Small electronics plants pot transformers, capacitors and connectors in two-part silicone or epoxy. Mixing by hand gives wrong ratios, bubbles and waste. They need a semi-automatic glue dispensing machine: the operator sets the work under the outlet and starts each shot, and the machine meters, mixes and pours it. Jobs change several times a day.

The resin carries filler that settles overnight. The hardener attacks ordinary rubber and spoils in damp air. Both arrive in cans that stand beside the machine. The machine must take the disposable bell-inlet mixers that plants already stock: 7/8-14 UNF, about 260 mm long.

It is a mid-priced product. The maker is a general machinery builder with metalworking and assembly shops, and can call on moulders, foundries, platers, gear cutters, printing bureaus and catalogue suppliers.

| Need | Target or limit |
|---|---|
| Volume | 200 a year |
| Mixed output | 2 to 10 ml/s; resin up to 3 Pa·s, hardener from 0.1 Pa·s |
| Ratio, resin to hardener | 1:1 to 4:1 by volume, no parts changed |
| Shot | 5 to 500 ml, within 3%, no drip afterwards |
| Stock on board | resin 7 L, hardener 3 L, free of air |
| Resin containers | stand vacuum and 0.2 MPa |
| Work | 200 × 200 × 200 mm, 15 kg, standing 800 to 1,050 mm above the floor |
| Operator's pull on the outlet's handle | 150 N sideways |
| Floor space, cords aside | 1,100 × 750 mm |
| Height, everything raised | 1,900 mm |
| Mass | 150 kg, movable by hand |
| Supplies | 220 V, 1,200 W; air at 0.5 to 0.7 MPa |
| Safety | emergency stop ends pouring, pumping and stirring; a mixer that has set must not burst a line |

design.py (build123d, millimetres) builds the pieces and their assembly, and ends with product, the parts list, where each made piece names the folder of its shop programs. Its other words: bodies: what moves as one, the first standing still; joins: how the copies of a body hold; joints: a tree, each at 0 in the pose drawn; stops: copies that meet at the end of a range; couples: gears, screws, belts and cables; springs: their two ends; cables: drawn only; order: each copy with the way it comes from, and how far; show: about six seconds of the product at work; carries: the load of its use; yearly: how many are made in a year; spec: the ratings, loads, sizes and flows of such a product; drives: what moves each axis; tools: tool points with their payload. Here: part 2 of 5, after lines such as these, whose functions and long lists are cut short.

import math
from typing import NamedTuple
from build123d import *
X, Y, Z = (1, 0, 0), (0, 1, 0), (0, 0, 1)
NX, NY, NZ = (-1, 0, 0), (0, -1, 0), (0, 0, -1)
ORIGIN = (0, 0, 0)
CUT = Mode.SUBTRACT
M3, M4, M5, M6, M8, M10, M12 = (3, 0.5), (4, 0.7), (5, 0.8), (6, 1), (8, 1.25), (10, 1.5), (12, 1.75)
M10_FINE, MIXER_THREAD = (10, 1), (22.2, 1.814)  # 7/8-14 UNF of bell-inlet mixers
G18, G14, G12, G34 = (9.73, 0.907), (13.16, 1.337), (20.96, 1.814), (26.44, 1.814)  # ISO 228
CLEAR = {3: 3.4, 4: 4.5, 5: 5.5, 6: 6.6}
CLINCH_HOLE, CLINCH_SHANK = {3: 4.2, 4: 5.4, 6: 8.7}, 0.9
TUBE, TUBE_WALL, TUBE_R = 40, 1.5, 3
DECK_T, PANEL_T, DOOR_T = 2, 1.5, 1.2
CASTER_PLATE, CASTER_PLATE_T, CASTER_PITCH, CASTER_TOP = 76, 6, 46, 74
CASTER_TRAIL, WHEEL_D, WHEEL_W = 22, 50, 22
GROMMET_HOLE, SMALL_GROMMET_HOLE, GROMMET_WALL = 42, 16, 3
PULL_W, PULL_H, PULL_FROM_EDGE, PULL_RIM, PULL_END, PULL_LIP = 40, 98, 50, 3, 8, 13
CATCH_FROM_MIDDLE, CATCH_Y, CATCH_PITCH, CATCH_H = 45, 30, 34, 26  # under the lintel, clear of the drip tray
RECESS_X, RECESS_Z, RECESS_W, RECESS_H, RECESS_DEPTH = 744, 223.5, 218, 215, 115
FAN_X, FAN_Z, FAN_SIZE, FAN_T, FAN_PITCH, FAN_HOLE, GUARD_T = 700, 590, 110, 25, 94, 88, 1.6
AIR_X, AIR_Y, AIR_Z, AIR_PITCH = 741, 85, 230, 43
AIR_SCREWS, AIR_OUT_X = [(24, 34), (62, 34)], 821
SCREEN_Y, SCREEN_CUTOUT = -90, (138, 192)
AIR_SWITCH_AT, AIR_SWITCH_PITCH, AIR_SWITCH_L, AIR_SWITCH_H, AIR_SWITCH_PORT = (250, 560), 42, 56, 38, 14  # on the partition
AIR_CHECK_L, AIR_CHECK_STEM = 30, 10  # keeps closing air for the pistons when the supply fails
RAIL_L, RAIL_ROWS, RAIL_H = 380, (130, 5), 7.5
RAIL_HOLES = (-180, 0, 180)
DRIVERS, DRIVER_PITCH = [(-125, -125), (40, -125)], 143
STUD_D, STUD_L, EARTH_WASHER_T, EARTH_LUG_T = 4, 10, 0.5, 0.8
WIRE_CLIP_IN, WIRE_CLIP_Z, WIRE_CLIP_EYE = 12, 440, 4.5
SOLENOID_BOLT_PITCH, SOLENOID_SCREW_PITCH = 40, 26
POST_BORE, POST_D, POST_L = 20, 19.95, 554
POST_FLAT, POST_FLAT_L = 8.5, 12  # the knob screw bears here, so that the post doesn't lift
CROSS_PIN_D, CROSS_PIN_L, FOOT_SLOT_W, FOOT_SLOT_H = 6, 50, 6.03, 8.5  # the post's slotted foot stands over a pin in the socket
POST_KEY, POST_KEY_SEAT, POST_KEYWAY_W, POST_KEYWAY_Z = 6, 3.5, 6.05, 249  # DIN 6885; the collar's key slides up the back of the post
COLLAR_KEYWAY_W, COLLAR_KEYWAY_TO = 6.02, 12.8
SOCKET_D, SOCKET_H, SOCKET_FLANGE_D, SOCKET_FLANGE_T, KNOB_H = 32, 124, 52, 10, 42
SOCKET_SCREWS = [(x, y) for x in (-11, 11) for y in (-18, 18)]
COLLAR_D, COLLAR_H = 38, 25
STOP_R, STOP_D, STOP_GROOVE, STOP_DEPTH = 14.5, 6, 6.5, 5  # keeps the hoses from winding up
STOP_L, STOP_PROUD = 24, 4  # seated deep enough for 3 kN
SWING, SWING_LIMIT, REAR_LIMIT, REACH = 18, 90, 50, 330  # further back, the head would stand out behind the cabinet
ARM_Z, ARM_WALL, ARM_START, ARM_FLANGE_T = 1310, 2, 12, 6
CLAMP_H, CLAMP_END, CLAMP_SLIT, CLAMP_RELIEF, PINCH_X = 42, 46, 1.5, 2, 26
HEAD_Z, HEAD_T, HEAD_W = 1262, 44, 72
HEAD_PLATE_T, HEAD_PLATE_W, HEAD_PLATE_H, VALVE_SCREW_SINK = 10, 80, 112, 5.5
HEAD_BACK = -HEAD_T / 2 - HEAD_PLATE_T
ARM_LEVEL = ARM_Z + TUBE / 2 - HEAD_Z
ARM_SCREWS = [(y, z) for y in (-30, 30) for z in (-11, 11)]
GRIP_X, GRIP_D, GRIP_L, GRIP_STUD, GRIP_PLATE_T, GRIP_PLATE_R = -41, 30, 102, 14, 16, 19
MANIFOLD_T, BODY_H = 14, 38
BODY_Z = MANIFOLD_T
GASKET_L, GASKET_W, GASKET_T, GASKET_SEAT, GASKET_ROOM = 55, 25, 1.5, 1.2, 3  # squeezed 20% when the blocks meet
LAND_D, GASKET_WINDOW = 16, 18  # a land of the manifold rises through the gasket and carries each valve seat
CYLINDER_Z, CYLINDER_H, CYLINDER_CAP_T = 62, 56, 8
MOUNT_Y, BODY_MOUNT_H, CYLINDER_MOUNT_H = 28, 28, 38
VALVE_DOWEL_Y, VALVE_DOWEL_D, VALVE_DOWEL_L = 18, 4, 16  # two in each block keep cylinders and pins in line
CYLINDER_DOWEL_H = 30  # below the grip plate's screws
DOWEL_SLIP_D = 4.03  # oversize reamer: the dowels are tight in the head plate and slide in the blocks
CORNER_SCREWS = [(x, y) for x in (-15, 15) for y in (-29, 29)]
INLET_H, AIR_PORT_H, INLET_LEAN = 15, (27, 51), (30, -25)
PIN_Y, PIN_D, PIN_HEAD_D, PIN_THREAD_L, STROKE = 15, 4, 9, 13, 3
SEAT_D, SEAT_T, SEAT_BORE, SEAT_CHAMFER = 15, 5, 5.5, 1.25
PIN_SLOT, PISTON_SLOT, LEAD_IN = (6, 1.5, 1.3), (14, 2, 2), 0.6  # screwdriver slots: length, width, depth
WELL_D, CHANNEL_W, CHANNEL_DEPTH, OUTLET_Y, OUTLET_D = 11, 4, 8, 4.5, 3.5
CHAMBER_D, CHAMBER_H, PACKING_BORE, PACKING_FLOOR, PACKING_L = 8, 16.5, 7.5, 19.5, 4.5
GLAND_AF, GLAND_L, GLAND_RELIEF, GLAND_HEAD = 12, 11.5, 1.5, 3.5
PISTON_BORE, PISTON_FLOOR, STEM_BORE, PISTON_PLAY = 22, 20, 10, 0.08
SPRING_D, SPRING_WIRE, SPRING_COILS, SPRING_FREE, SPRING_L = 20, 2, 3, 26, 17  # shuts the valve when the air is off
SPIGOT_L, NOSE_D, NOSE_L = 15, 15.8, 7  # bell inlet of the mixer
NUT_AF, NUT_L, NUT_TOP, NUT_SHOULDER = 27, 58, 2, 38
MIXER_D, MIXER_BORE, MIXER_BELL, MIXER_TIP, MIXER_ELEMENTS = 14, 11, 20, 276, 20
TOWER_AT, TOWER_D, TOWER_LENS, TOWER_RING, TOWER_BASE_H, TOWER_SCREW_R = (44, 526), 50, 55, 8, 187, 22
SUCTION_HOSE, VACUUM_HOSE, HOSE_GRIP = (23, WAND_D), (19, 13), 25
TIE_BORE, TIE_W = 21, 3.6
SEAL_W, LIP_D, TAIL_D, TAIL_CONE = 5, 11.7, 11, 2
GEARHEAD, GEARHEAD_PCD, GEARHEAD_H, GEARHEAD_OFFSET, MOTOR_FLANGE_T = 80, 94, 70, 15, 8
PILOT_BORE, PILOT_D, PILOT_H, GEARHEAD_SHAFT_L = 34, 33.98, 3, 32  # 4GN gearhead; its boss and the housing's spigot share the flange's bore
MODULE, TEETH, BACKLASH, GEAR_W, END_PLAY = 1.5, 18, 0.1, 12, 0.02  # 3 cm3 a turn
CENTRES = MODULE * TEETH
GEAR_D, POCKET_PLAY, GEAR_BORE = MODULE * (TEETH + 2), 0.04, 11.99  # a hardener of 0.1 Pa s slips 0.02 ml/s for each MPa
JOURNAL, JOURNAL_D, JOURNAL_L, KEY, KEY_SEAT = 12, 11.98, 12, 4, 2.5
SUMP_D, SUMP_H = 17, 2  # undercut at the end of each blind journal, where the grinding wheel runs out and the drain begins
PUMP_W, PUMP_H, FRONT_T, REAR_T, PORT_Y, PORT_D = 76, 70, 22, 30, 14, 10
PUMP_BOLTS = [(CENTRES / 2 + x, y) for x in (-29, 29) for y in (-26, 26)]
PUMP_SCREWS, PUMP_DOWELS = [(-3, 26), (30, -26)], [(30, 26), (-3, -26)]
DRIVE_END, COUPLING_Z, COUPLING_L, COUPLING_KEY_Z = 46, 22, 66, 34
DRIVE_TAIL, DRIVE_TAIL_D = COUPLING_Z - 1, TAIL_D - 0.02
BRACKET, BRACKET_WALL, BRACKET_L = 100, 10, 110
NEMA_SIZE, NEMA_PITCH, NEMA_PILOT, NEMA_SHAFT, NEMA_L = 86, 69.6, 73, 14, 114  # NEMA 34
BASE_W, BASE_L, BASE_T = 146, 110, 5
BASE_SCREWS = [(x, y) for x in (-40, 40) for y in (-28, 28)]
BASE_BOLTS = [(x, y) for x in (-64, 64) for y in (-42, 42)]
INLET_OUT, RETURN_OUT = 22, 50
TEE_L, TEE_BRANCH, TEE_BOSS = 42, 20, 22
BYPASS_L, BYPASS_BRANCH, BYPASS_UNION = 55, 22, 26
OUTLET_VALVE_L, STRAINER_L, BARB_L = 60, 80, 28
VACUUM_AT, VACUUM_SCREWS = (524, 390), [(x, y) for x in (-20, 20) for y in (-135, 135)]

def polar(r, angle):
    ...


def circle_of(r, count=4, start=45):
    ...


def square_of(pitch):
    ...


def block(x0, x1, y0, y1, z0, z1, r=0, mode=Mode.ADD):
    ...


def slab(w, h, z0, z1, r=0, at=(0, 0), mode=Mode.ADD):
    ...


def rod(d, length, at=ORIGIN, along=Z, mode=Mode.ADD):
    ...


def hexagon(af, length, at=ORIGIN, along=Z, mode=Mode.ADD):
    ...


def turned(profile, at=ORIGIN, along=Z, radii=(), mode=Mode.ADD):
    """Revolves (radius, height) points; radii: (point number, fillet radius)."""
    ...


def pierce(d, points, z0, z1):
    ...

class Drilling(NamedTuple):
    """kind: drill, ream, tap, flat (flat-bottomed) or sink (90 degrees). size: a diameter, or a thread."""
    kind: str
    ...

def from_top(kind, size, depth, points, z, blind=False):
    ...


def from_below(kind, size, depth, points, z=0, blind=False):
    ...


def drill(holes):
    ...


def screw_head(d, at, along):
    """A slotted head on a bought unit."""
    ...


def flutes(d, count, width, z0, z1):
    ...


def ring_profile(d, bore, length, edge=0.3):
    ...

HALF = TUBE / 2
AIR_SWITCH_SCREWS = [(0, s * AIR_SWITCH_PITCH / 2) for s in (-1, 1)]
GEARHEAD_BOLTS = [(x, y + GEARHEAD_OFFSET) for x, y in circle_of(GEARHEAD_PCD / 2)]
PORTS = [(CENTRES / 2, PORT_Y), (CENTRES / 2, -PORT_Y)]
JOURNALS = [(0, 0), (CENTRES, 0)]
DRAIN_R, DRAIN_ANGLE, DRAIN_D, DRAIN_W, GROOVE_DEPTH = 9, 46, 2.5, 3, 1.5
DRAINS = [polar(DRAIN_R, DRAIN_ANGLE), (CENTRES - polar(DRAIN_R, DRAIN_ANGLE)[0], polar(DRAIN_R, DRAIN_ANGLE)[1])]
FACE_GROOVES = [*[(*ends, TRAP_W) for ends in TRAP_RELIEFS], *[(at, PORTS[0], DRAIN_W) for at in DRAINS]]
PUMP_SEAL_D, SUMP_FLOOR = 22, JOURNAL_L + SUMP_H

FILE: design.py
FRONT_HOLES = (from_top("drill", CLEAR[6], FRONT_T, PUMP_BOLTS, FRONT_T) + from_below("tap", M6, FRONT_T, PUMP_SCREWS)
               + from_below("ream", 6, FRONT_T, PUMP_DOWELS) + from_below("ream", JOURNAL, FRONT_T, JOURNALS[:1])
               + from_below("flat", JOURNAL, SUMP_FLOOR, JOURNALS[1:]) + from_below("drill", DRAIN_D, SUMP_FLOOR, DRAINS, blind=True)
               + from_top("flat", PUMP_SEAL_D, 2 * SEAL_W, JOURNALS[:1], FRONT_T)
               + from_top("sink", PUMP_SEAL_D + 2 * LEAD_IN, 0, JOURNALS[:1], FRONT_T))
CENTRE_HOLES = from_top("drill", CLEAR[6], GEAR_W, PUMP_BOLTS + PUMP_SCREWS, GEAR_W) + from_top("ream", 6, GEAR_W, PUMP_DOWELS, GEAR_W)
REAR_HOLES = (from_top("drill", CLEAR[6], REAR_T, PUMP_BOLTS + PUMP_SCREWS, REAR_T) + from_top("ream", 6, REAR_T, PUMP_DOWELS, REAR_T)
              + from_top("flat", JOURNAL, SUMP_FLOOR, JOURNALS, REAR_T) + from_top("drill", DRAIN_D, SUMP_FLOOR, DRAINS, REAR_T, blind=True)
              + from_top("drill", PORT_D, REAR_T, PORTS, REAR_T)
              + from_below("tap", G12, 11, PORTS[:1], blind=True) + from_below("tap", G14, 11, PORTS[1:], blind=True))


def pump_plate(thickness):  # the ground faces seal metal on metal, since a gasket would spoil the end play
    slab(PUMP_W, PUMP_H, 0, thickness, r=5, at=(CENTRES / 2, 0))


def face_grooves(z, into):
    with BuildSketch(Plane.XY.offset(z)) as outline:
        for a, b, width in FACE_GROOVES:
            SlotCenterPoint((Vector(a) + b) / 2, b, width)
    extrude(outline.sketch, GROOVE_DEPTH, dir=into, mode=CUT)


def make_pump_front():  # seat for two 12x22x5 lip seals
    with BuildPart() as part:
        pump_plate(FRONT_T)
        face_grooves(0, Z)
        drill(FRONT_HOLES)
        pierce(SUMP_D, JOURNALS[1:], JOURNAL_L, SUMP_FLOOR)
    return part.part


def make_pump_centre():
    with BuildPart() as part:
        pump_plate(GEAR_W)
        with BuildSketch():
            with Locations(*JOURNALS):
                Circle((GEAR_D + POCKET_PLAY) / 2)
            with Locations((CENTRES / 2, 0)):
                SlotCenterToCenter(2 * PORT_Y, PORT_D, rotation=90)
        extrude(amount=GEAR_W, mode=CUT)
        drill(CENTRE_HOLES)
    return part.part


def make_pump_rear():  # G1/2 inlet, G1/4 outlet
    with BuildPart() as part:
        pump_plate(REAR_T)
        face_grooves(REAR_T, NZ)
        drill(REAR_HOLES)
        pierce(SUMP_D, JOURNALS, REAR_T - SUMP_FLOOR, REAR_T - JOURNAL_L)
    return part.part


KEYWAY_TO, HUB_KEYWAY_TO = JOURNAL / 2 + 1.8, TAIL_D / 2 + 1.8  # DIN 6885


def make_pump_gear():
    pitch_r, pressure = CENTRES / 2, math.radians(20)
    base, root = pitch_r * math.cos(pressure), pitch_r - 1.25 * MODULE
    involute = lambda angle: math.tan(angle) - angle
    half = lambda r: math.degrees((math.pi * MODULE / 2 - BACKLASH) / CENTRES + involute(pressure) - involute(math.acos(min(base / r, 1))))
    radii = [base + (GEAR_D / 2 - base) * k / 5 for k in range(6)]
    with BuildPart() as part:
        with BuildSketch():
            with BuildLine():
                for k in range(TEETH):
                    a, step = k * 360 / TEETH, 360 / TEETH
                    for side in (-1, 1):
                        Line(polar(root, a + side * half(base)), polar(base, a + side * half(base)))
                        Spline(*[polar(r, a + side * half(r)) for r in radii])
                    ThreePointArc(*[polar(GEAR_D / 2, a + side * half(GEAR_D / 2)) for side in (-1, 0, 1)])
                    ThreePointArc(polar(root, a + half(base)), polar(root, a + step / 2), polar(root, a + step - half(base)))
            make_face()
            Circle(GEAR_BORE / 2, mode=CUT)
            Rectangle(KEYWAY_TO, KEY, align=(Align.MIN, Align.CENTER), mode=CUT)
        extrude(amount=GEAR_W - END_PLAY)
    return part.part


GEAR_MIDDLE = -FRONT_T - GEAR_W / 2
IDLER_PLAY = 0.5  # the floors of both sumps keep the idler shaft in place
# Both ends, and each keyseat's middle, length and shaft size
PUMP_SHAFTS = {"drive": (-FRONT_T - GEAR_W - JOURNAL_L, DRIVE_END, [(GEAR_MIDDLE, 10, JOURNAL), (COUPLING_KEY_Z, 18, TAIL_D)]),
               "idler": (IDLER_PLAY - FRONT_T - GEAR_W - SUMP_FLOOR, SUMP_FLOOR - IDLER_PLAY - FRONT_T, [(GEAR_MIDDLE, 10, JOURNAL)])}


def pump_shaft_profile(which, tail_d=DRIVE_TAIL_D):
    (z0, z1, _), r = PUMP_SHAFTS[which], JOURNAL_D / 2
    tip, cone = (tail_d / 2, [(r, DRIVE_TAIL - TAIL_CONE), (tail_d / 2, DRIVE_TAIL)]) if which == "drive" else (r, [])
    return [(0, z0), (r - 0.6, z0), (r, z0 + 0.6), *cone, (tip, z1 - 0.6), (tip - 0.6, z1), (0, z1)]


def make_pump_shaft(which):
    with BuildPart() as part:
        turned(pump_shaft_profile(which))
        for z, length, d in PUMP_SHAFTS[which][2]:
            with BuildSketch(Plane.YZ.offset(d / 2 - KEY_SEAT)), Locations((0, z)):
                SlotOverall(length, KEY, rotation=90)
            extrude(amount=KEY, mode=CUT)
    return part.part


BRACKET_HOLES = (from_below("tap", M6, BRACKET_WALL, PUMP_BOLTS) + from_below("ream", 6, BRACKET_WALL, PUMP_DOWELS)
                 + from_below("drill", 17, BRACKET_WALL, [(0, 0)]) + from_top("tap", M6, BRACKET_WALL, square_of(NEMA_PITCH), BRACKET)
                 + from_top("flat", NEMA_PILOT, BRACKET_WALL, [(0, 0)], BRACKET)
                 + [Drilling("tap", M5, BRACKET_WALL, (x, -BRACKET / 2, BRACKET / 2 + z), Y) for x, z in BASE_SCREWS])


def make_pump_bracket():
    with BuildPart() as part:
        with BuildSketch(Plane.YZ), Locations((0, BRACKET / 2)):
            RectangleRounded(BRACKET, BRACKET, 1)
            Rectangle(BRACKET - 2 * BRACKET_WALL, BRACKET - 2 * BRACKET_WALL, mode=CUT)
        extrude(amount=BRACKET_L / 2, both=True)
        drill(BRACKET_HOLES)
    return part.part


BASE_HOLES = from_below("drill", CLEAR[5], BASE_T, BASE_SCREWS) + from_below("sink", 11.2, BASE_T, BASE_SCREWS)


def make_pump_base():
    with BuildPart() as part:
        slab(BASE_W, BASE_L, 0, BASE_T, r=5)
        pierce(CLEAR[6], BASE_BOLTS, 0, BASE_T)
        drill(BASE_HOLES)
    return part.part


# ---------------------------------------------------------------- post and arm

POST_PROFILE = [(0, 0), (POST_D / 2, 0), (POST_D / 2, POST_L - 1.5), (POST_D / 2 - 1.5, POST_L), (0, POST_L)]
SOCKET_PROFILE = [(POST_BORE / 2, 0), (SOCKET_FLANGE_D / 2 - 0.5, 0), (SOCKET_FLANGE_D / 2, 0.5), (SOCKET_FLANGE_D / 2, SOCKET_FLANGE_T - 0.5),
                  (SOCKET_FLANGE_D / 2 - 0.5, SOCKET_FLANGE_T), (SOCKET_D / 2, SOCKET_FLANGE_T), (SOCKET_D / 2, SOCKET_H - 1),
                  (SOCKET_D / 2 - 1, SOCKET_H),
                  (POST_BORE / 2 + 0.5, SOCKET_H), (POST_BORE / 2, SOCKET_H - 0.5)]
SOCKET_HOLES = (from_below("drill", CLEAR[5], SOCKET_FLANGE_T, SOCKET_SCREWS)
                + [Drilling("tap", M6, 7.5, (SOCKET_D / 2, 0, KNOB_H), NX),
                   Drilling("ream", CROSS_PIN_D, SOCKET_FLANGE_D, (SOCKET_FLANGE_D / 2, 0, SOCKET_FLANGE_T / 2), NX)])
COLLAR_PROFILE = ring_profile(COLLAR_D, POST_BORE, COLLAR_H, 0.5)
KEY_SCREW_AT = (0, COLLAR_D / 2, COLLAR_H / 2)
KEY_HOLE = [Drilling("tap", M3, POST_KEY, (0, POST_KEY / 2, COLLAR_H / 2), NY)]
COLLAR_HOLES = [Drilling("tap", M6, 10, (COLLAR_D / 2, 0, COLLAR_H / 2), NX),
                Drilling("drill", CLEAR[3], COLLAR_D / 2 - COLLAR_KEYWAY_TO, KEY_SCREW_AT, NY), Drilling("sink", 6.72, 0, KEY_SCREW_AT, NY),
                Drilling("ream", STOP_D, STOP_L - STOP_PROUD, (-STOP_R, 0, COLLAR_H), NZ, True)]


def make_post():
    with BuildPart() as part:
        turned(POST_PROFILE)
        block(POST_FLAT, POST_D, -POST_D, POST_D, KNOB_H - POST_FLAT_L / 2, KNOB_H + POST_FLAT_L / 2, mode=CUT)
        slab(POST_BORE, FOOT_SLOT_W, 0, FOOT_SLOT_H, mode=CUT)
        with BuildSketch(Plane.XZ.offset(POST_KEY_SEAT - POST_BORE / 2)) as keyway:
            SlotCenterPoint((0, POST_L), (0, POST_KEYWAY_Z), POST_KEYWAY_W)
        extrude(keyway.sketch, POST_KEY_SEAT, dir=Y, mode=CUT)
    return part.part


def make_post_socket():
    with BuildPart() as part:
        turned(SOCKET_PROFILE)
        drill(SOCKET_HOLES)
    return part.part


def make_post_collar():
    with BuildPart() as part:
        turned(COLLAR_PROFILE)
        block(-COLLAR_KEYWAY_W / 2, COLLAR_KEYWAY_W / 2, 0, COLLAR_KEYWAY_TO, 0, COLLAR_H, mode=CUT)
        drill(COLLAR_HOLES)
    return part.part


STOP_PLAY = math.degrees((STOP_GROOVE - STOP_D) / 2 / STOP_R)
CLAMP_HOLES = [Drilling("ream", POST_BORE, CLAMP_H, ORIGIN, Z), Drilling("flat", 11, 6, (PINCH_X, -HALF, CLAMP_H / 2), Y),
               Drilling("drill", CLEAR[6], HALF, (PINCH_X, -HALF, CLAMP_H / 2), Y), Drilling("tap", M6, HALF, (PINCH_X, HALF, CLAMP_H / 2), NY)]


def make_arm_clamp():
    """The arm is welded to the rear jaw only, so that the front one can close."""
    with BuildPart() as part:
        block(-HALF, CLAMP_END, -HALF, HALF, 0, CLAMP_H, r=2)
        block(-HALF, CLAMP_END, -HALF, CLAMP_SLIT / 2, CLAMP_H - CLAMP_RELIEF, CLAMP_H, mode=CUT)
        block(0, CLAMP_END, -CLAMP_SLIT / 2, CLAMP_SLIT / 2, 0, CLAMP_H, mode=CUT)
        with BuildSketch():
            SlotArc(CenterArc((0, 0), STOP_R, 180 - REAR_LIMIT + STOP_PLAY, SWING_LIMIT + REAR_LIMIT - 2 * STOP_PLAY), STOP_GROOVE)
        extrude(amount=STOP_DEPTH, mode=CUT)
        drill(CLAMP_HOLES)
    return part.part


ARM_FLANGE_HOLES = from_top("drill", CLEAR[5], ARM_FLANGE_T, ARM_SCREWS, ARM_FLANGE_T)


def make_arm_flange():
    with BuildPart() as part:
        slab(HEAD_PLATE_W, TUBE, 0, ARM_FLANGE_T, r=2)
        drill(ARM_FLANGE_HOLES)
    return part.part


# ---------------------------------------------------------------- head

PINS = [(0, -PIN_Y), (0, PIN_Y)]
VALVE_SCREWS = [(y, z) for z in (BODY_Z + BODY_MOUNT_H, CYLINDER_Z + CYLINDER_MOUNT_H) for y in (-MOUNT_Y, MOUNT_Y)]
VALVE_DOWELS = [(y, z) for z in (BODY_Z + BODY_MOUNT_H, CYLINDER_Z + CYLINDER_DOWEL_H) for y in (-VALVE_DOWEL_Y, VALVE_DOWEL_Y)]
GRIP_SCREWS = [(HEAD_BACK + HEAD_PLATE_T / 2, y) for y in (-18, 18)]
HEAD_PLATE_HOLES = (from_top("drill", CLEAR[5], HEAD_PLATE_T, VALVE_SCREWS, HEAD_PLATE_T) + from_below("flat", 10, VALVE_SCREW_SINK, VALVE_SCREWS)
                    + from_top("ream", VALVE_DOWEL_D, HEAD_PLATE_T, VALVE_DOWELS, HEAD_PLATE_T)
                    + from_top("tap", M5, HEAD_PLATE_T, [(y, ARM_LEVEL + z) for y, z in ARM_SCREWS], HEAD_PLATE_T)
                    + [Drilling("tap", M4, 10, (y, HEAD_PLATE_H, HEAD_PLATE_T / 2), NY, True) for x, y in GRIP_SCREWS])


def make_head_plate():
    with BuildPart() as part:
        block(-HEAD_PLATE_W / 2, HEAD_PLATE_W / 2, 0, HEAD_PLATE_H, 0, HEAD_PLATE_T, r=1)
        drill(HEAD_PLATE_HOLES)
    return part.part


GRIP_PLATE_HOLES = (from_top("tap", M10, GRIP_PLATE_T, [(GRIP_X, 0)], GRIP_PLATE_T) + from_top("drill", CLEAR[4], GRIP_PLATE_T, GRIP_SCREWS, GRIP_PLATE_T)
                    + from_top("flat", 8, 4.5, GRIP_SCREWS, GRIP_PLATE_T))


def make_grip_plate():
    with BuildPart() as part:
        with BuildSketch() as outline:
            with Locations((-HEAD_T / 2, 0)):
                Rectangle(2 * GRIP_PLATE_R, 2 * GRIP_PLATE_R + 2 * MOUNT_Y - 24, align=(Align.MAX, Align.CENTER))
            fillet(outline.vertices().group_by(Axis.X)[0], GRIP_PLATE_R + 8)
        extrude(amount=GRIP_PLATE_T)
        drill(GRIP_PLATE_HOLES)
    return part.part


GRIP_PROFILE = [(0, -GRIP_STUD), (4, -GRIP_STUD), (5, 1 - GRIP_STUD), (5, -3), (3.9, -3), (3.9, 0), (GRIP_D / 2 - 0.5, 0), (GRIP_D / 2, 0.5),
                (GRIP_D / 2, GRIP_L - 1), (GRIP_D / 2 - 1, GRIP_L), (0, GRIP_L)]


def make_grip():
    with BuildPart() as part:
        turned(GRIP_PROFILE)
    return part.part


def head_block(height):
    slab(HEAD_T, HEAD_W, 0, height, r=1.5)


def channels(well, z0, z1):
    with BuildSketch(Plane.XY.offset(z0)) as outline:
        with Locations(*PINS):
            Circle(well / 2)
        with Locations(*[(0, s * (OUTLET_Y + PIN_Y) / 2) for s in (-1, 1)]):
            SlotCenterToCenter(PIN_Y - OUTLET_Y, CHANNEL_W, rotation=90)
    extrude(outline.sketch, z1 - z0, mode=CUT)


SPIGOT_PROFILE = [(0, -SPIGOT_L - NOSE_L), (NOSE_D / 2 - 0.5, -SPIGOT_L - NOSE_L), (NOSE_D / 2, 0.5 - SPIGOT_L - NOSE_L), (NOSE_D / 2, -SPIGOT_L),
                  (MIXER_THREAD[0] / 2 - 1.2, -SPIGOT_L), (MIXER_THREAD[0] / 2, 1.2 - SPIGOT_L), (MIXER_THREAD[0] / 2, -4), (9.7, -4), (9.7, 0),
                  (0, 0)]
MANIFOLD_HOLES = (from_below("drill", CLEAR[4], MANIFOLD_T, CORNER_SCREWS) + from_below("flat", 8, 4.5, CORNER_SCREWS)
                  + from_below("drill", OUTLET_D, SPIGOT_L + NOSE_L + MANIFOLD_T - CHANNEL_DEPTH + 1, [(0, -OUTLET_Y), (0, OUTLET_Y)],
                               -SPIGOT_L - NOSE_L))


def make_manifold():
    with BuildPart() as part:
        head_block(MANIFOLD_T)
        turned(SPIGOT_PROFILE)
        with BuildSketch(Plane.XY.offset(MANIFOLD_T)):
            SlotOverall(GASKET_L + GASKET_ROOM, GASKET_W + GASKET_ROOM, rotation=90)
            with Locations(*PINS):
                Circle(LAND_D / 2, mode=CUT)
        extrude(amount=-GASKET_SEAT, mode=CUT)
        channels(WELL_D, MANIFOLD_T - CHANNEL_DEPTH, MANIFOLD_T)
        drill(MANIFOLD_HOLES)
    return part.part


def make_manifold_gasket():
    with BuildPart() as part:
        with BuildSketch():
            SlotOverall(GASKET_L, GASKET_W, rotation=90)
        extrude(amount=GASKET_T)
        channels(GASKET_WINDOW, 0, GASKET_T)
    return part.part


def mount_holes(screw_h, dowel_h):
    return [h for s in (-1, 1) for h in (
        Drilling("tap", M5, 9.5, (-HEAD_T / 2, s * MOUNT_Y, screw_h), X, True),
        Drilling("ream", DOWEL_SLIP_D, VALVE_DOWEL_L - HEAD_PLATE_T + 1, (-HEAD_T / 2, s * VALVE_DOWEL_Y, dowel_h), X, True))]


BODY_HOLES = (from_below("flat", SEAT_D, SEAT_T, PINS) + from_below("sink", SEAT_D + 2 * LEAD_IN, 0, PINS)
              + from_below("drill", CHAMBER_D, CHAMBER_H, PINS, blind=True) + from_below("tap", M4, 9, CORNER_SCREWS, blind=True)
              + from_top("drill", PIN_D + 0.2, BODY_H - CHAMBER_H, PINS,
                         BODY_H) + from_top("flat", PACKING_BORE, BODY_H - PACKING_FLOOR, PINS, BODY_H)
              + from_top("tap", M10_FINE, GLAND_L + 1.1, PINS, BODY_H, blind=True)
              + [h for s in (-1, 1) for h in (Drilling("tap", G14, 10, (0, s * HEAD_W / 2, INLET_H), (0, -s, 0), True),
                                              Drilling("drill", 6, HEAD_W / 2 - PIN_Y, (0, s * HEAD_W / 2, INLET_H), (0, -s, 0), True))]
              + mount_holes(BODY_MOUNT_H, BODY_MOUNT_H))


def make_valve_body():  # G1/4 inlets
    with BuildPart() as part:
        head_block(BODY_H)
        drill(BODY_HOLES)
    return part.part


CYLINDER_HOLES = (from_top("ream", STEM_BORE, CYLINDER_H, PINS, CYLINDER_H) + from_top("flat", PISTON_BORE, CYLINDER_H - PISTON_FLOOR, PINS, CYLINDER_H)
                  + from_top("flat", 27, 1.6, PINS, CYLINDER_H) + from_top("tap", M4, 10, CORNER_SCREWS, CYLINDER_H, blind=True)
                  + from_top("sink", PISTON_BORE + 2 * LEAD_IN, 0, PINS,
                             CYLINDER_H - 1.6) + from_top("sink", STEM_BORE + 2 * LEAD_IN, 0, PINS, PISTON_FLOOR)
                  + [h for z in AIR_PORT_H for h in (Drilling("tap", M5, 5, (0, -HEAD_W / 2, z), Y, True),
                                                     Drilling("drill", 4, HEAD_W / 2 + 6, (0, -HEAD_W / 2, z), Y))]
                  + mount_holes(CYLINDER_MOUNT_H, CYLINDER_DOWEL_H))
CYLINDER_CAP_HOLES = from_top("drill", CLEAR[4], CYLINDER_CAP_T, CORNER_SCREWS,
                              CYLINDER_CAP_T) + from_top("flat", 8, 4.5, CORNER_SCREWS, CYLINDER_CAP_T)


def make_cylinder_block():  # M5 air ports, each drilled through to both bores
    with BuildPart() as part:
        head_block(CYLINDER_H)
        drill(CYLINDER_HOLES)
    return part.part


def make_cylinder_cap():
    with BuildPart() as part:
        head_block(CYLINDER_CAP_T)
        drill(CYLINDER_CAP_HOLES)
    return part.part


STEM_R, PISTON_R, HUB_Z = (STEM_BORE - PISTON_PLAY) / 2, (PISTON_BORE - PISTON_PLAY) / 2, PISTON_FLOOR + STROKE
STEM_RING_Z, PISTON_UNDER, PISTON_T = 16, PISTON_FLOOR + SPRING_L, 10
PISTON_RING_Z, PISTON_L = PISTON_UNDER + PISTON_T / 2, PISTON_UNDER + PISTON_T
PISTON_PROFILE = [(0, 0), (STEM_R - 0.5, 0), (STEM_R, 0.5), (STEM_R, STEM_RING_Z - 1), (3.75, STEM_RING_Z - 1), (3.75, STEM_RING_Z + 1),
                  (STEM_R, STEM_RING_Z + 1),
                  (STEM_R, HUB_Z), (7, HUB_Z), (7, PISTON_UNDER), (PISTON_R - 0.5, PISTON_UNDER), (PISTON_R, PISTON_UNDER + 0.5),
                  (PISTON_R, PISTON_RING_Z - 1.35),
                  (9.3, PISTON_RING_Z - 1.35), (9.3, PISTON_RING_Z + 1.35), (PISTON_R, PISTON_RING_Z + 1.35), (PISTON_R, PISTON_L - 0.5),
                  (PISTON_R - 0.5, PISTON_L), (0, PISTON_L)]
PISTON_HOLES = from_below("tap", M4, 10, [(0, 0)], blind=True)
SEAT_R, SEAT_GROOVE_R = (SEAT_D - 0.05) / 2, 6.3
SEAT_PROFILE = [(SEAT_BORE / 2 + SEAT_CHAMFER, 0), (SEAT_R, 0), (SEAT_R, SEAT_T / 2 - 1), (SEAT_GROOVE_R, SEAT_T / 2 - 1),
                (SEAT_GROOVE_R, SEAT_T / 2 + 1),
                (SEAT_R, SEAT_T / 2 + 1), (SEAT_R, SEAT_T - 0.3), (SEAT_R - 0.3, SEAT_T), (SEAT_BORE / 2, SEAT_T), (SEAT_BORE / 2, SEAT_CHAMFER)]
PIN_CONE, PIN_TOP = SEAT_BORE / 2 + SEAT_CHAMFER, CYLINDER_Z - BODY_Z + 8
PIN_PROFILE = [(0, -3), (PIN_HEAD_D / 2 - 0.3, -3), (PIN_HEAD_D / 2, -2.7), (PIN_HEAD_D / 2, PIN_CONE - PIN_HEAD_D / 2),
               (PIN_D / 2, PIN_CONE - PIN_D / 2),
               (PIN_D / 2, PIN_TOP - 0.4), (PIN_D / 2 - 0.4, PIN_TOP), (0, PIN_TOP)]
PACKING_PROFILE = ring_profile(PACKING_BORE - 0.05, PIN_D + 0.1, PACKING_L, 0.2)
PACKING_Z = PACKING_FLOOR + 2.5
GLAND_PROFILE = [(PIN_D / 2 + 0.1, 0), (4.4, 0), (5, 0.6), (5, GLAND_L - GLAND_RELIEF), (4.2, GLAND_L - GLAND_RELIEF), (4.2, GLAND_L),
                 (PIN_D / 2 + 0.1, GLAND_L)]
NUT_BORE = [(MIXER_D / 2 + 0.25, -NUT_L), (MIXER_D / 2 + 0.25, -NUT_SHOULDER), (10.2, -NUT_SHOULDER), (10.2, -SPIGOT_L),
            (MIXER_THREAD[0] / 2, -SPIGOT_L), (MIXER_THREAD[0] / 2, 0)]


def driver_slot(size, z, into):
    length, width, depth = size
    with BuildSketch(Plane.XY.offset(z)) as outline:
        SlotOverall(length, width)
    extrude(outline.sketch, depth, dir=into, mode=CUT)


def make_piston():  # grooves for O-rings 7.5x1.5 and 18x2
    with BuildPart() as part:
        turned(PISTON_PROFILE)
        drill(PISTON_HOLES)
        driver_slot(PISTON_SLOT, PISTON_L, NZ)
    return part.part


def make_valve_spring():
    return make_ring(SPRING_D, SPRING_D - 2 * SPRING_WIRE, SPRING_L)


def make_valve_seat():  # groove for an O-ring 12x1.5; it stands on the manifold's land
    with BuildPart() as part:
        turned(SEAT_PROFILE)
    return part.part


def make_valve_pin():  # closes upward, which sucks resin back
    with BuildPart() as part:
        turned(PIN_PROFILE)
        driver_slot(PIN_SLOT, PIN_PROFILE[0][1], Z)
    return part.part


def make_packing():  # under the gland, it backs the O-ring that seals the pin
    with BuildPart() as part:
        turned(PACKING_PROFILE)
    return part.part


def make_gland():
    with BuildPart() as part:
        hexagon(GLAND_AF, GLAND_HEAD, (0, 0, GLAND_L))
        turned(GLAND_PROFILE)
        rod(PIN_D + 0.2, GLAND_L + GLAND_HEAD, mode=CUT)
    return part.part


def make_mixer_nut():
    with BuildPart() as part:
        hexagon(NUT_AF, NUT_L, along=NZ)
        turned([(0, 0), (0, -NUT_L), *NUT_BORE], mode=CUT)
    return part.part


# ---------------------------------------------------------------- standard parts

def make_screw(kind, d, length):
    r, tip = d / 2, min(0.12 * d, 0.6)
    shank = [(0, -length), (r - tip, -length), (r, tip - length)]
    cap, button = {4: 3.5, 5: 4.25, 6: 5}.get(d, 0), {4: 3.8, 6: 5.25}.get(d, 0)
    head, top = {
        "cap": ([(r, 0), (cap, 0), (cap, 0.9 * d), (cap - 0.1 * d, d), (0, d)], d),
        "button": ([(r, 0), (button, 0), (button, 0.08 * d), (0.9 * button, 0.22 * d), (0.39 * d, 0.55 * d), (0, 0.55 * d)], 0.55 * d),
        "pan": ([(r, 0), (0.95 * d, 0), (0.95 * d, 0.35 * d), (0.56 * d, 0.78 * d), (0, 0.78 * d)], 0.78 * d),
        "sunk": ([(r, -0.62 * d), (1.12 * d, 0), (0, 0)], 0),
        "set": ([(r, 0), (0, 0)], 0),
    }[kind]
    with BuildPart() as part:
        turned(shank + head)
        hexagon((0.8 if kind == "cap" else 0.5) * d, 0.45 * d, (0, 0, top), NZ, CUT)
    return part.part


def make_nut(d, af, height):
    with BuildPart() as part:
        hexagon(af, height)
        rod(d, height, mode=CUT)
    return part.part


def make_lock_nut(d, af, height, top):
    with BuildPart() as part:
        hexagon(af, height)
        turned([(0, height), (0.47 * af, height), (0.4 * af, top), (0, top)])
        rod(d, top, mode=CUT)
    return part.part


def make_stud():
    with BuildPart() as part:
        turned([(0, 0), (STUD_D / 2, 0), (STUD_D / 2, STUD_L - 0.5), (STUD_D / 2 - 0.5, STUD_L), (0, STUD_L)])
    return part.part


def make_ring(d, bore, height):
    with BuildPart() as part:
        rod(d, height)
        rod(bore, height, mode=CUT)
    return part.part


def make_clinch_nut(d):
    body, height = {4: (7.9, 2), 6: (11, 4)}[d]
    with BuildPart() as part:
        turned([(d / 2, -CLINCH_SHANK), (CLINCH_HOLE[d] / 2, -CLINCH_SHANK), (CLINCH_HOLE[d] / 2, 0), (body / 2, 0), (body / 2, height),
                (d / 2, height)])
    return part.part


def make_clip(groove, d, t, gap=0.84):
    with BuildPart() as part:
        rod(d, t)
        rod(groove, t, mode=CUT)
        block(0, d, -gap * groove / 2, gap * groove / 2, 0, t, mode=CUT)
    return part.part


def make_o_ring(bore, cord):
    with BuildPart() as part:
        Torus((bore + cord) / 2, cord / 2)
    return part.part


def make_dowel(d, length):
    with BuildPart() as part:
        turned([(0, 0), (0.4 * d, 0), (d / 2, 0.1 * d), (d / 2, length - 0.1 * d), (0.4 * d, length), (0, length)])
    return part.part


def make_key(length):
    with BuildPart() as part:
        with BuildSketch(Plane.YZ):
            SlotOverall(length, KEY, rotation=90)
        extrude(amount=KEY)
    return part.part


def make_collar_key():
    with BuildPart() as part:
        slab(POST_KEY, POST_KEY, 0, COLLAR_H, r=0.3)
        drill(KEY_HOLE)
    return part.part


def make_lip_seal(d):
    """Its back is on z = 0; it holds pressure that comes from +z."""
    with BuildPart() as part:
        turned([(6.6, 0), (d / 2, 0), (d / 2, SEAL_W), (d / 2 - 1.5, SEAL_W), (d / 2 - 1.5, 1.5), (7.8, 1.5), (7.5, SEAL_W - 1),
                (LIP_D / 2, SEAL_W - 1), (LIP_D / 2, SEAL_W - 2)])
    return part.part


def make_grommet(d, t):
    hole, bore, lip = d / 2, d / 2 - GROMMET_WALL, d / 2 + GROMMET_WALL
    with BuildPart() as part:
        turned([(bore, -2), (hole, -2), (hole + 0.8, 0), (hole, 0), (hole, t), (lip, t), (lip - 1, t + 2), (bore, t + 2)])
    return part.part


def make_cable_tie():
    with BuildPart() as part:
        rod(TIE_BORE + 2, TIE_W)
        block(-2.5, 2.5, TIE_BORE / 2, TIE_BORE / 2 + 5, -1.5, TIE_W + 1.5)
        rod(TIE_BORE, TIE_W, mode=CUT)
    return part.part


def make_hose_clip(bore):
    with BuildPart() as part:
        rod(bore + 1.6, 9)
        slab(7, 15, 0, 9, at=(bore / 2 + 3.6, 0))
        hexagon(6, 4, (bore / 2 + 3.6, 7.5, 4.5), Y)
        rod(bore, 9, mode=CUT)
    return part.part


# ---------------------------------------------------------------- bought cabinet fittings

def make_foot_pad():
    with BuildPart() as part:
        turned([(0, 0), (25, 0), (26, 1), (26, 14), (17, 22), (0, 22)], radii=[(3, 4)])
    return part.part


def make_foot_stud():
    with BuildPart() as part:
        turned([(0, 22), (14, 22), (10, 28), (6, 28), (6, 89), (5, 90), (0, 90)])
        hexagon(17, 8, (0, 0, 28))
    return part.part


WHEEL_DROP = 45


def make_caster_fork():
    with BuildPart() as part:
        slab(60, 60, -3, 0, r=5)
        pierce(CLEAR[6], square_of(CASTER_PITCH), -3, 0)
        rod(40, 13, (0, 0, -3), NZ)
        with BuildSketch(Plane.XZ):
            Polygon((-14, -16), (14, -16), (CASTER_TRAIL + 8, -WHEEL_DROP), (CASTER_TRAIL, -WHEEL_DROP - 8), (CASTER_TRAIL - 8, -WHEEL_DROP - 3),
                    align=None)
        extrude(amount=WHEEL_W / 2 + 2.5, both=True)
        block(-20, 50, -WHEEL_W / 2 - 0.5, WHEEL_W / 2 + 0.5, -60, -17, mode=CUT)
        rod(8, WHEEL_W + 11, (CASTER_TRAIL, -WHEEL_W / 2 - 5.5, -WHEEL_DROP), Y)
    return part.part


def make_caster_wheel():
    r, w = WHEEL_D / 2, WHEEL_W / 2
    with BuildPart() as part:
        turned([(4.05, -w), (r, -w), (r, w), (4.05, w)], (CASTER_TRAIL, 0, -WHEEL_DROP), Y, radii=[(1, 5), (2, 5)])
    return part.part


def snap_barbs(w, h, behind):
    for s in (-1, 1):
        with BuildSketch(Plane.XZ) as barb:
            Polygon((s * (w / 2 - 1), behind), (s * (w / 2 + 0.8), behind), (s * w / 2, behind + 5), (s * (w / 2 - 1), behind + 5), align=None)
        extrude(barb.sketch, h / 4, both=True)

def make_pull():
    w, h = PULL_W - 2 * PULL_RIM - 0.4, PULL_H - 2 * PULL_RIM - 0.4
    with BuildPart() as part:
        slab(PULL_W, PULL_H, -2.5, 0, r=1.5)
        for s in (-1, 1):
            slab(PULL_W, PULL_END, -3.5, 0, r=1.5, at=(0, s * (PULL_H - PULL_END) / 2))
        slab(w, h, 0, 15, r=1)
        snap_barbs(w, h, DOOR_T)
        slab(w - 4, PULL_H - 2 * PULL_END, -2.5, 13, r=1, mode=CUT)
        slab(PULL_LIP, PULL_H - 2 * PULL_END, -2.5, 0, at=((PULL_W - PULL_LIP) / 2, 0))
    return part.part


def make_catch():
    with BuildPart() as part:
        slab(CATCH_PITCH + 12, 14, 0, 2, r=2)
        slab(24, 14, 0, CATCH_H)
        block(-12, 12, DOOR_T - CATCH_Y, 0, CATCH_H - 12, CATCH_H)
        pierce(4.5, [(-CATCH_PITCH / 2, 0), (CATCH_PITCH / 2, 0)], 0, 2)
    return part.part


def make_fan_frame():
    with BuildPart() as part:
        slab(FAN_SIZE, FAN_SIZE, 0, FAN_T, r=6)
        rod(FAN_SIZE - 6, FAN_T, mode=CUT)
        pierce(CLEAR[4], square_of(FAN_PITCH), 0, FAN_T)
        slab(FAN_SIZE, 5, 0, 3)
        slab(5, FAN_SIZE, 0, 3)
        rod(44, 4)
        rod(30, 18)
    return part.part


def make_fan_rotor():
    with BuildPart() as part:
        rod(44, 18, (0, 0, 5))
        with PolarLocations(35, 7), Locations(Location((0, 0, 14), (35, 0, 0))):
            Box(30, 24, 1.4)
        rod(30.2, 13.1, (0, 0, 5), mode=CUT)
    return part.part


def make_fan_guard(rings):
    with BuildPart() as part:
        for x, y in square_of(FAN_PITCH):
            rod(9, GUARD_T, (x, y, 0))
            rod(1.5, math.hypot(x, y) - min(rings), (*polar(min(rings) - 2, math.degrees(math.atan2(y, x))), GUARD_T / 2), (x, y, 0))
        with Locations((0, 0, 2)):
            for r in rings:
                Torus(r, 0.8)
        pierce(CLEAR[4], square_of(FAN_PITCH), 0, GUARD_T)
    return part.part


def make_signal_socket():
    with BuildPart() as part:
        turned([(0, -12), (8, -12), (8, 0), (9.5, 0), (9.5, 2), (8, 2), (8, 5), (9, 5), (9, 13), (7.5, 13), (7.5, 24), (5, 30), (0, 30)])
    return part.part


def make_cable_gland():
    with BuildPart() as part:
        rod(16, 8, along=NZ)
        hexagon(19, 3.5)
        turned([(0, 3.5), (7.6, 3.5), (7.6, 5.5), (10.6, 5.5), (10.6, 19), (7.6, 25), (0, 25)])
        rod(9, 33, (0, 0, -8), mode=CUT)
    return part.part


def make_toggle():
    with BuildPart() as part:
        slab(28, 16, -22, 0, r=1)
        turned([(0, 0), (6, 0), (6, 10), (1.8, 10), (2.8, 26), (1.5, 28), (0, 28)])
    return part.part


def make_button(kind):
    top = {"push": [(15, 8), (11.5, 8), (11.5, 10), (0, 10)], "stop": [(15, 8), (9, 8), (9, 18), (20, 18), (20, 25), (12, 31), (0, 32)],
           "mains": [(24, 0), (24, 5), (13, 5), (13, 14), (0, 14)]}[kind]
    with BuildPart() as part:
        turned([(0, -48), (10, -48), (10, -14), (11, -14), (11, 0), (15, 0), *top])
        if kind == "mains":
            slab(36, 8, 5, 28, r=3)
    return part.part


def make_screen():
    w, h = SCREEN_CUTOUT
    with BuildPart() as part:
        slab(w + 7, h + 12, -6, 0, r=5)
        slab(87, 155, -6, -5, mode=CUT)
        slab(w - 0.4, h - 0.4, 0, 30, r=2)
        snap_barbs(w - 0.4, h, PANEL_T)
    return part.part


def make_air_unit():
    with BuildPart() as part:
        slab(33, 36, -25, 17, r=4)
        slab(31, 36, -25, 17, r=4, at=(AIR_PITCH, 0))
        block(15, 29, -14, 14, -16, 14)
        slab(23, 2, -17.5, 5.5, at=(0, -18))
        slab(25, 1, -23, 12, at=(AIR_PITCH, -18))
        for z in (-10, 9):
            screw_head(6, (22, -14, z), NY)
    return part.part


def make_air_bracket():
    with BuildPart() as part:
        block(12, 72, RECESS_DEPTH - AIR_Y - 2, RECESS_DEPTH - AIR_Y, -16, 42)
        block(17, 27, 14, RECESS_DEPTH - AIR_Y - 1, -16, 14)
        for x, z in AIR_SCREWS:
            rod(CLEAR[4], 2, (x, RECESS_DEPTH - AIR_Y, z), NY, CUT)
    return part.part


def make_air_nipple(length, stem=0):
    with BuildPart() as part:
        hexagon(16, length)
        rod(14, length + stem)
    return part.part


def make_regulator_knob():
    with BuildPart() as part:
        turned([(0, 17), (17, 17), (17, 32), (13, 35), (12.5, 64), (0, 64)], radii=[(4, 3)])
        flutes(25.5, 12, 3, 37, 64)
        flutes(34, 12, 4, 21, 34)
    return part.part


def make_air_bowl():
    with BuildPart() as part:
        turned([(0, -78), (2.5, -78), (4, -68), (15, -68), (15, -25), (13, -25), (13, -60), (0, -64)], radii=[(3, 8)])
    return part.part


def make_oil_bowl():
    with BuildPart() as part:
        turned([(0, -68), (14, -68), (14, -25), (12, -25), (12, -60), (0, -64)], radii=[(1, 9)])
    return part.part


def make_push_elbow(d, thread=0):
    with BuildPart() as part:
        rod(d, 8 + d / 2)
        turned([(0, 0), (d / 2, 0), (d / 2, 1.5 * d - 3), (d / 2 - 2, 1.5 * d - 3), (d / 2 - 2, 1.5 * d - 1.5), (d / 2, 1.5 * d - 1.5),
                (d / 2, 1.5 * d), (d / 2 - 3, 1.5 * d), (d / 2 - 3, 1.5 * d - 1), (0, 1.5 * d - 1)], (0, 0, 8), Y)  # with the release collar
        if thread:
            rod(thread, 4, along=NZ)
            rod(3, 12, (0, 0, -4), mode=CUT)
            rod(3, 1.5 * d, (0, 0, 8), Y, CUT)
    return part.part


def make_disc(d, height):
    with BuildPart() as part:
        turned([(0, 0), (d / 2, 0), (d / 2, height - 0.5), (d / 2 - 0.5, height), (0, height)])
    return part.part


def make_slide_sleeve():
    with BuildPart() as part:
        turned([(7, 0), (12, 0), (12, 7), (10, 9), (10, 21), (12, 23), (12, 30), (7, 30)])
    return part.part


def make_air_switch():
    with BuildPart() as part:
        slab(30, AIR_SWITCH_PITCH + 12, 0, 2, r=3)
        slab(30, 28, 0, AIR_SWITCH_H, r=2)
        rod(14, AIR_SWITCH_L, (-AIR_SWITCH_L / 2, 0, AIR_SWITCH_PORT), X)
        rod(6, AIR_SWITCH_L, (-AIR_SWITCH_L / 2, 0, AIR_SWITCH_PORT), X, CUT)
        rod(8, AIR_CHECK_STEM, (AIR_SWITCH_L / 2, 0, AIR_SWITCH_PORT), NX, CUT)
        pierce(CLEAR[4], AIR_SWITCH_SCREWS, 0, 2)
    return part.part


def make_air_check():
    with BuildPart() as part:
        rod(14, AIR_CHECK_L)
        rod(8, AIR_CHECK_STEM, along=NZ)
        rod(5, AIR_CHECK_L + AIR_CHECK_STEM, (0, 0, -AIR_CHECK_STEM), mode=CUT)
    return part.part


def make_solenoid_valve():
    with BuildPart() as part:
        slab(66, 35, 0, 22, r=1)
        block(-84, -33, -14, 14, 0, 22, r=2)
        block(-76, -48, -46, -14, 1, 21, r=2)
        for x, way in ((-9, Y), (9, Y), (0, NY)):
            rod(13, 33, (x, 0, 11), way)
        pierce(CLEAR[4], [(s * SOLENOID_SCREW_PITCH / 2, 0) for s in (-1, 1)], 0, 22)
    return part.part


def make_tower_base():
    with BuildPart() as part:
        turned([(4, -4), (5.9, -4), (5.9, 0), (29, 0), (29, 11), (14, 14), (11, 22), (11, TOWER_BASE_H - 55), (TOWER_D / 2 - 2, TOWER_BASE_H - 38),
                (TOWER_D / 2, TOWER_BASE_H), (4, TOWER_BASE_H)])
        pierce(4, circle_of(TOWER_SCREW_R, 3, 0), 0, 9.5)
    return part.part


def make_lens():
    with BuildPart() as part:
        rod(TOWER_D, TOWER_LENS)
        rod(TOWER_D - 5, TOWER_LENS, mode=CUT)
        flutes(TOWER_D, 18, 3, 0, TOWER_LENS)
    return part.part


def make_pedal():
    with BuildPart() as part:
        with BuildSketch(Plane.YZ) as side:
            Polygon((-50, 0), (50, 0), (50, 18), (-50, 34), align=None)
            fillet(side.vertices().sort_by(Axis.Y)[2:], 5)
        extrude(amount=40, both=True)
    return part.part


def make_hand_switch():
    with BuildPart() as part:
        block(0, 85, -15, 15, 0, 22, r=6)
        rod(16, 28, (62, 0, 0))
    return part.part


def make_earth_lug():
    with BuildPart() as part:
        rod(9, EARTH_LUG_T)
        block(-2.5, 2.5, 0, 9, 0, EARTH_LUG_T)
        block(-2.5, 2.5, 7, 14, 0, 4)
        rod(4.3, EARTH_LUG_T, mode=CUT)
    return part.part


def make_wire_clip():
    with BuildPart() as part:
        slab(19, 19, 0, 2, r=2)
        slab(7, 10, 0, WIRE_CLIP_EYE + 3, r=1)
        rod(3.2, 10, (0, -5, WIRE_CLIP_EYE), Y, CUT)
    return part.part


def make_mains_plug():
    with BuildPart() as part:
        slab(38, 45, 0, 24, r=6)
        for x, z in ((-8, 7), (8, 7), (0, 18)):
            block(x - 0.8, x + 0.8, 22, 41, z - 3, z + 3)
    return part.part


# ---------------------------------------------------------------- bought electrics

# width, height, depth, place along the rail, row. The drive supply ends the top row, with free air above it; the rows leave 35 for wiring
DEVICES = {"breaker": (36, 82, 68, -150, 0), "contactor": (45, 78, 84, -105, 0), "safety": (23, 99, 112, -66, 0), "plc": (130, 90, 75, 16, 0),
           "supply_48": (86, 125, 128, 139, 0), "supply_24": (40, 90, 100, -160, 1), "relay": (27, 78, 66, -110, 1), "terminals": (150, 45, 42, 70, 1)}
RELAY_PITCH = 32


def make_din_rail():  # EN 60715, 35 x 7.5
    half = [(13.5, 0), (13.5, 6.5), (17.5, 6.5), (17.5, RAIL_H), (12.5, RAIL_H), (12.5, 1)]
    with BuildPart() as part:
        with BuildSketch(Plane.YZ):
            Polygon(*half, *[(-y, z) for y, z in half[::-1]], align=None)
        extrude(amount=RAIL_L / 2, both=True)
        pierce(CLEAR[4], [(x, 0) for x in RAIL_HOLES], 0, 1)
    return part.part


def make_device(name):
    w, h, depth = DEVICES[name][:3]
    with BuildPart() as part:
        slab(w, h, 0, 0.65 * depth, r=1)
        slab(w, 0.55 * h, 0, depth, r=1)
        for s in (-1, 1):
            with BuildSketch(Plane.YZ):
                Polygon(*[(s * y, z) for y, z in ((17.55, 0), (17.55, -1.05), (16.9, -1.05), (17.9, -4), (19.1, -4), (19.1, 0))], align=None)
            extrude(amount=w / 2 - 2, both=True)
        ways = max(1, int(w // 12))
        pierce(5, [((k - (ways - 1) / 2) * 11, s * 0.39 * h) for k in range(ways) for s in (-1, 1)], 0.65 * depth - 4, depth)
    return part.part


def make_stepper_driver():
    with BuildPart() as part:
        slab(DRIVER_PITCH + 10, 97, 0, 4, r=2)
        slab(DRIVER_PITCH - 14, 97, 4, 48, r=2)
        block(-55, 55, 48, 58, 26, 42)
        with Locations((0, -20, 48)), GridLocations(9, 1, 13, 1):
            Box(5, 57, 24, mode=CUT)
        pierce(CLEAR[4], [(-DRIVER_PITCH / 2, 0), (DRIVER_PITCH / 2, 0)], 0, 4)
    return part.part


# ---------------------------------------------------------------- bought drives

def make_stepper_case():
    with BuildPart() as part:
        slab(NEMA_SIZE, NEMA_SIZE, 0, NEMA_L, r=5)
        for x, y in square_of(NEMA_SIZE):
            slab(30, 30, 10, NEMA_L, r=6, at=(x, y), mode=CUT)
        rod(NEMA_PILOT - 0.04, 1.6, along=NZ)
        pierce(CLEAR[6], square_of(NEMA_PITCH), 0, 10)
        rod(NEMA_SHAFT + 0.06, 16, (0, 0, -2), mode=CUT)
        rod(52.4, 86, (0, 0, 14), mode=CUT)
    return part.part


def make_stepper_rotor():
    with BuildPart() as part:
        rod(NEMA_SHAFT, 52, (0, 0, -37))
        rod(52, 85.9, (0, 0, 14.05))
        block(4, 9, -2.5, 2.5, -35, -13)
    return part.part


HUB_D, HUB_L, HUB_SCREW_Z = 40, 25, 14


def make_coupling_hub(bore, key, key_to):
    with BuildPart() as part:
        rod(HUB_D, COUPLING_L - HUB_L - 1)
        slab(40, 8, HUB_L, COUPLING_L, mode=CUT)
        slab(8, 40, HUB_L, COUPLING_L, mode=CUT)
        block(0, 20, 0, 20, HUB_L, COUPLING_L, mode=CUT)
        block(-20, 0, -20, 0, HUB_L, COUPLING_L, mode=CUT)
        rod(bore, HUB_L, mode=CUT)
        rod(20, COUPLING_L, (0, 0, HUB_L), mode=CUT)
        block(0, key_to, -key / 2, key / 2, 0, HUB_L, mode=CUT)
        rod(5, HUB_D / 2, (0, 0, HUB_SCREW_Z), NX, CUT)
    return part.part


def make_coupling_spider():
    with BuildPart() as part:
        slab(39, 8, 0, COUPLING_L - 2 * HUB_L)
        slab(8, 39, 0, COUPLING_L - 2 * HUB_L)
        rod(19, COUPLING_L - 2 * HUB_L)
    return part.part


def make_gearmotor_case():
    middle, body_top, top = (0, GEARHEAD_OFFSET), 163, 207
    with BuildPart() as part:
        slab(GEARHEAD, GEARHEAD, 0, GEARHEAD_H - 8.5, r=6, at=middle)
        slab(GEARHEAD - 1, GEARHEAD - 1, 0, GEARHEAD_H - 8, r=6, at=middle)
        slab(GEARHEAD, GEARHEAD, GEARHEAD_H - 8, GEARHEAD_H, r=6, at=middle)
        with BuildSketch(Plane.XY.offset(GEARHEAD_H)), Locations(middle):
            Circle(36)
            with PolarLocations(36, 24):
                Rectangle(5, 3.5)
        extrude(amount=body_top - GEARHEAD_H)
        with BuildSketch(Plane.XY.offset(body_top)) as cowl:
            with Locations(middle):
                RegularPolygon(GEARHEAD / 2 + 1, 8, major_radius=False, rotation=22.5)
            fillet(cowl.vertices(), 8)
        extrude(amount=top - body_top)
        with Locations((*middle, top)), PolarLocations(22, 12):
            Box(20, 4, 4, mode=CUT)
        block(-3, 23, GEARHEAD_OFFSET - 44, GEARHEAD_OFFSET - 20, GEARHEAD_H + 14, GEARHEAD_H + 44, r=3)
        turned([(0, 0), (7, 0), (7, 4), (6, 5), (3, 5), (3, 4), (0, 4)], (23, GEARHEAD_OFFSET - 36, GEARHEAD_H + 26), X)
        for s in (-1, 1):
            screw_head(6, (s * (GEARHEAD / 2 + 1), GEARHEAD_OFFSET, body_top + 5), (s, 0, 0))
        pierce(CLEAR[5], GEARHEAD_BOLTS, 0, GEARHEAD_H)
        turned([(0, 0), (PILOT_D / 2, 0), (PILOT_D / 2, 0.5 - PILOT_H), (PILOT_D / 2 - 0.5, -PILOT_H), (0, -PILOT_H)])
        rod(10.06, 12 + PILOT_H, (0, 0, -PILOT_H), mode=CUT)
        rod(26.2, 20, (0, 0, 12), mode=CUT)
    return part.part


def make_gearmotor_shaft():
    with BuildPart() as part:
        rod(10, GEARHEAD_SHAFT_L + 13, (0, 0, -GEARHEAD_SHAFT_L))
        rod(26, 19.9, (0, 0, 12.05))
        block(4.5, 6, -5, 5, -GEARHEAD_SHAFT_L, -7, mode=CUT)
    return part.part


VACUUM_INLET, VACUUM_EXHAUST, TRAP_H = (0, -42, 125), (0, -95, 125), 80


def make_vacuum_pump():
    with BuildPart() as part:
        slab(100, 290, 0, 5, r=8)
        block(-48, 48, -122, -15, 5, 125, r=10)
        block(-38, 38, -15, 100, 5, 40)
        rod(100, 138, (0, -16, 72), Y)
        block(-11, 11, -5, 95, 120, 175, r=4)
        block(-11, 11, 12, 78, 126, 158, mode=CUT)
        rod(30, 30, VACUUM_EXHAUST)
        rod(G14[0], 12, VACUUM_INLET, NZ, CUT)
        pierce(CLEAR[6], VACUUM_SCREWS, 0, 5)
    return part.part


def make_vacuum_trap():
    with BuildPart() as part:
        pipe_end(G14, 19)
        turned([(0, 8), (28, 8), (28, TRAP_H), (0, TRAP_H)], radii=[(1, 8), (2, 8)])
        rod(VACUUM_HOSE[1], TRAP_H + BARB_L)
        rod(52, TRAP_H - 20, (0, 0, 14), mode=CUT)
        rod(8, TRAP_H + BARB_L + 10, (0, 0, -10), mode=CUT)
    return part.part


def make_coupling_guard():
    inside = BRACKET - 2 * BRACKET_WALL
    with BuildPart() as part:
        slab(BRACKET, BRACKET, 0, 3, r=2)
        slab(inside, inside, -8, 0, r=2)
        slab(inside - 5, inside - 5, -8, 0, mode=CUT)
    return part.part


# ---------------------------------------------------------------- bought pipe fittings

def pipe_end(thread, af, length=10, hex_h=8):
    rod(thread[0], length, along=NZ)
    hexagon(af, hex_h)


def make_outlet_valve():
    with BuildPart() as part:
        rod(G34[0], 14)
        hexagon(32, OUTLET_VALVE_L, along=NZ)
        rod(40, 32, (0, 0, -10), NZ)
        rod(12, 32, (0, 0, -26), NY)
        block(-8, 8, -35, -32, -100, -18)
        rod(19, OUTLET_VALVE_L + 14, (0, 0, 14), NZ, CUT)
        rod(G34[0], 15, (0, 0, -OUTLET_VALVE_L), mode=CUT)
    return part.part


def make_strainer():
    with BuildPart() as part:
        rod(G34[0], 13)
        hexagon(32, 12, along=NZ)
        rod(30, STRAINER_L, along=NZ)
        rod(26, 52, (0, 0, -28), (1, 0, -1))
        rod(19, BARB_L, (0, 0, -STRAINER_L), NZ)
        rod(15, STRAINER_L + BARB_L + 13, (0, 0, 13), NZ, CUT)
    return part.part


def make_inlet_elbow():
    with BuildPart() as part:
        pipe_end(G12, 22)
        slab(22, 22, 8, INLET_OUT + 11, r=2)
        rod(19, 22 + BARB_L, (0, 0, INLET_OUT), Y)
        rod(11, RETURN_OUT)
        rod(13, INLET_OUT + 17, (0, 0, -10), mode=CUT)
        rod(6, RETURN_OUT, mode=CUT)
        rod(13.5, 22 + BARB_L, (0, 0, INLET_OUT), Y, CUT)
    return part.part


def make_outlet_tee():
    with BuildPart() as part:
        pipe_end(G14, 17)
        slab(17, 17, 8, TEE_L, r=2)
        rod(13, 40, (0, 0, TEE_BRANCH), X)
        rod(16.5, TEE_BOSS, (0, 0, TEE_BRANCH), NX)
        rod(7, TEE_L + 10, (0, 0, -10), mode=CUT)
        rod(6, 40 + TEE_BOSS, (-TEE_BOSS, 0, TEE_BRANCH), X, CUT)
        rod(G14[0], 11, (0, 0, TEE_L), NZ, CUT)
        rod(G14[0], 11, (-TEE_BOSS, 0, TEE_BRANCH), X, CUT)
    return part.part


def make_bypass_valve():  # lets the pump's whole flow back to its inlet when the mixer has set
    with BuildPart() as part:
        pipe_end(G14, 19)
        rod(20, BYPASS_L - 16, (0, 0, 8))
        hexagon(17, 8, (0, 0, BYPASS_L), NZ)
        rod(11, BYPASS_UNION, (0, 0, BYPASS_BRANCH), Y)
        rod(6, BYPASS_BRANCH + 4, (0, 0, -10), mode=CUT)
        rod(6, BYPASS_UNION, (0, 0, BYPASS_BRANCH), Y, CUT)
    return part.part


def make_pressure_switch():
    with BuildPart() as part:
        pipe_end(G14, 19)
        rod(22, 38, (0, 0, 8))
    return part.part
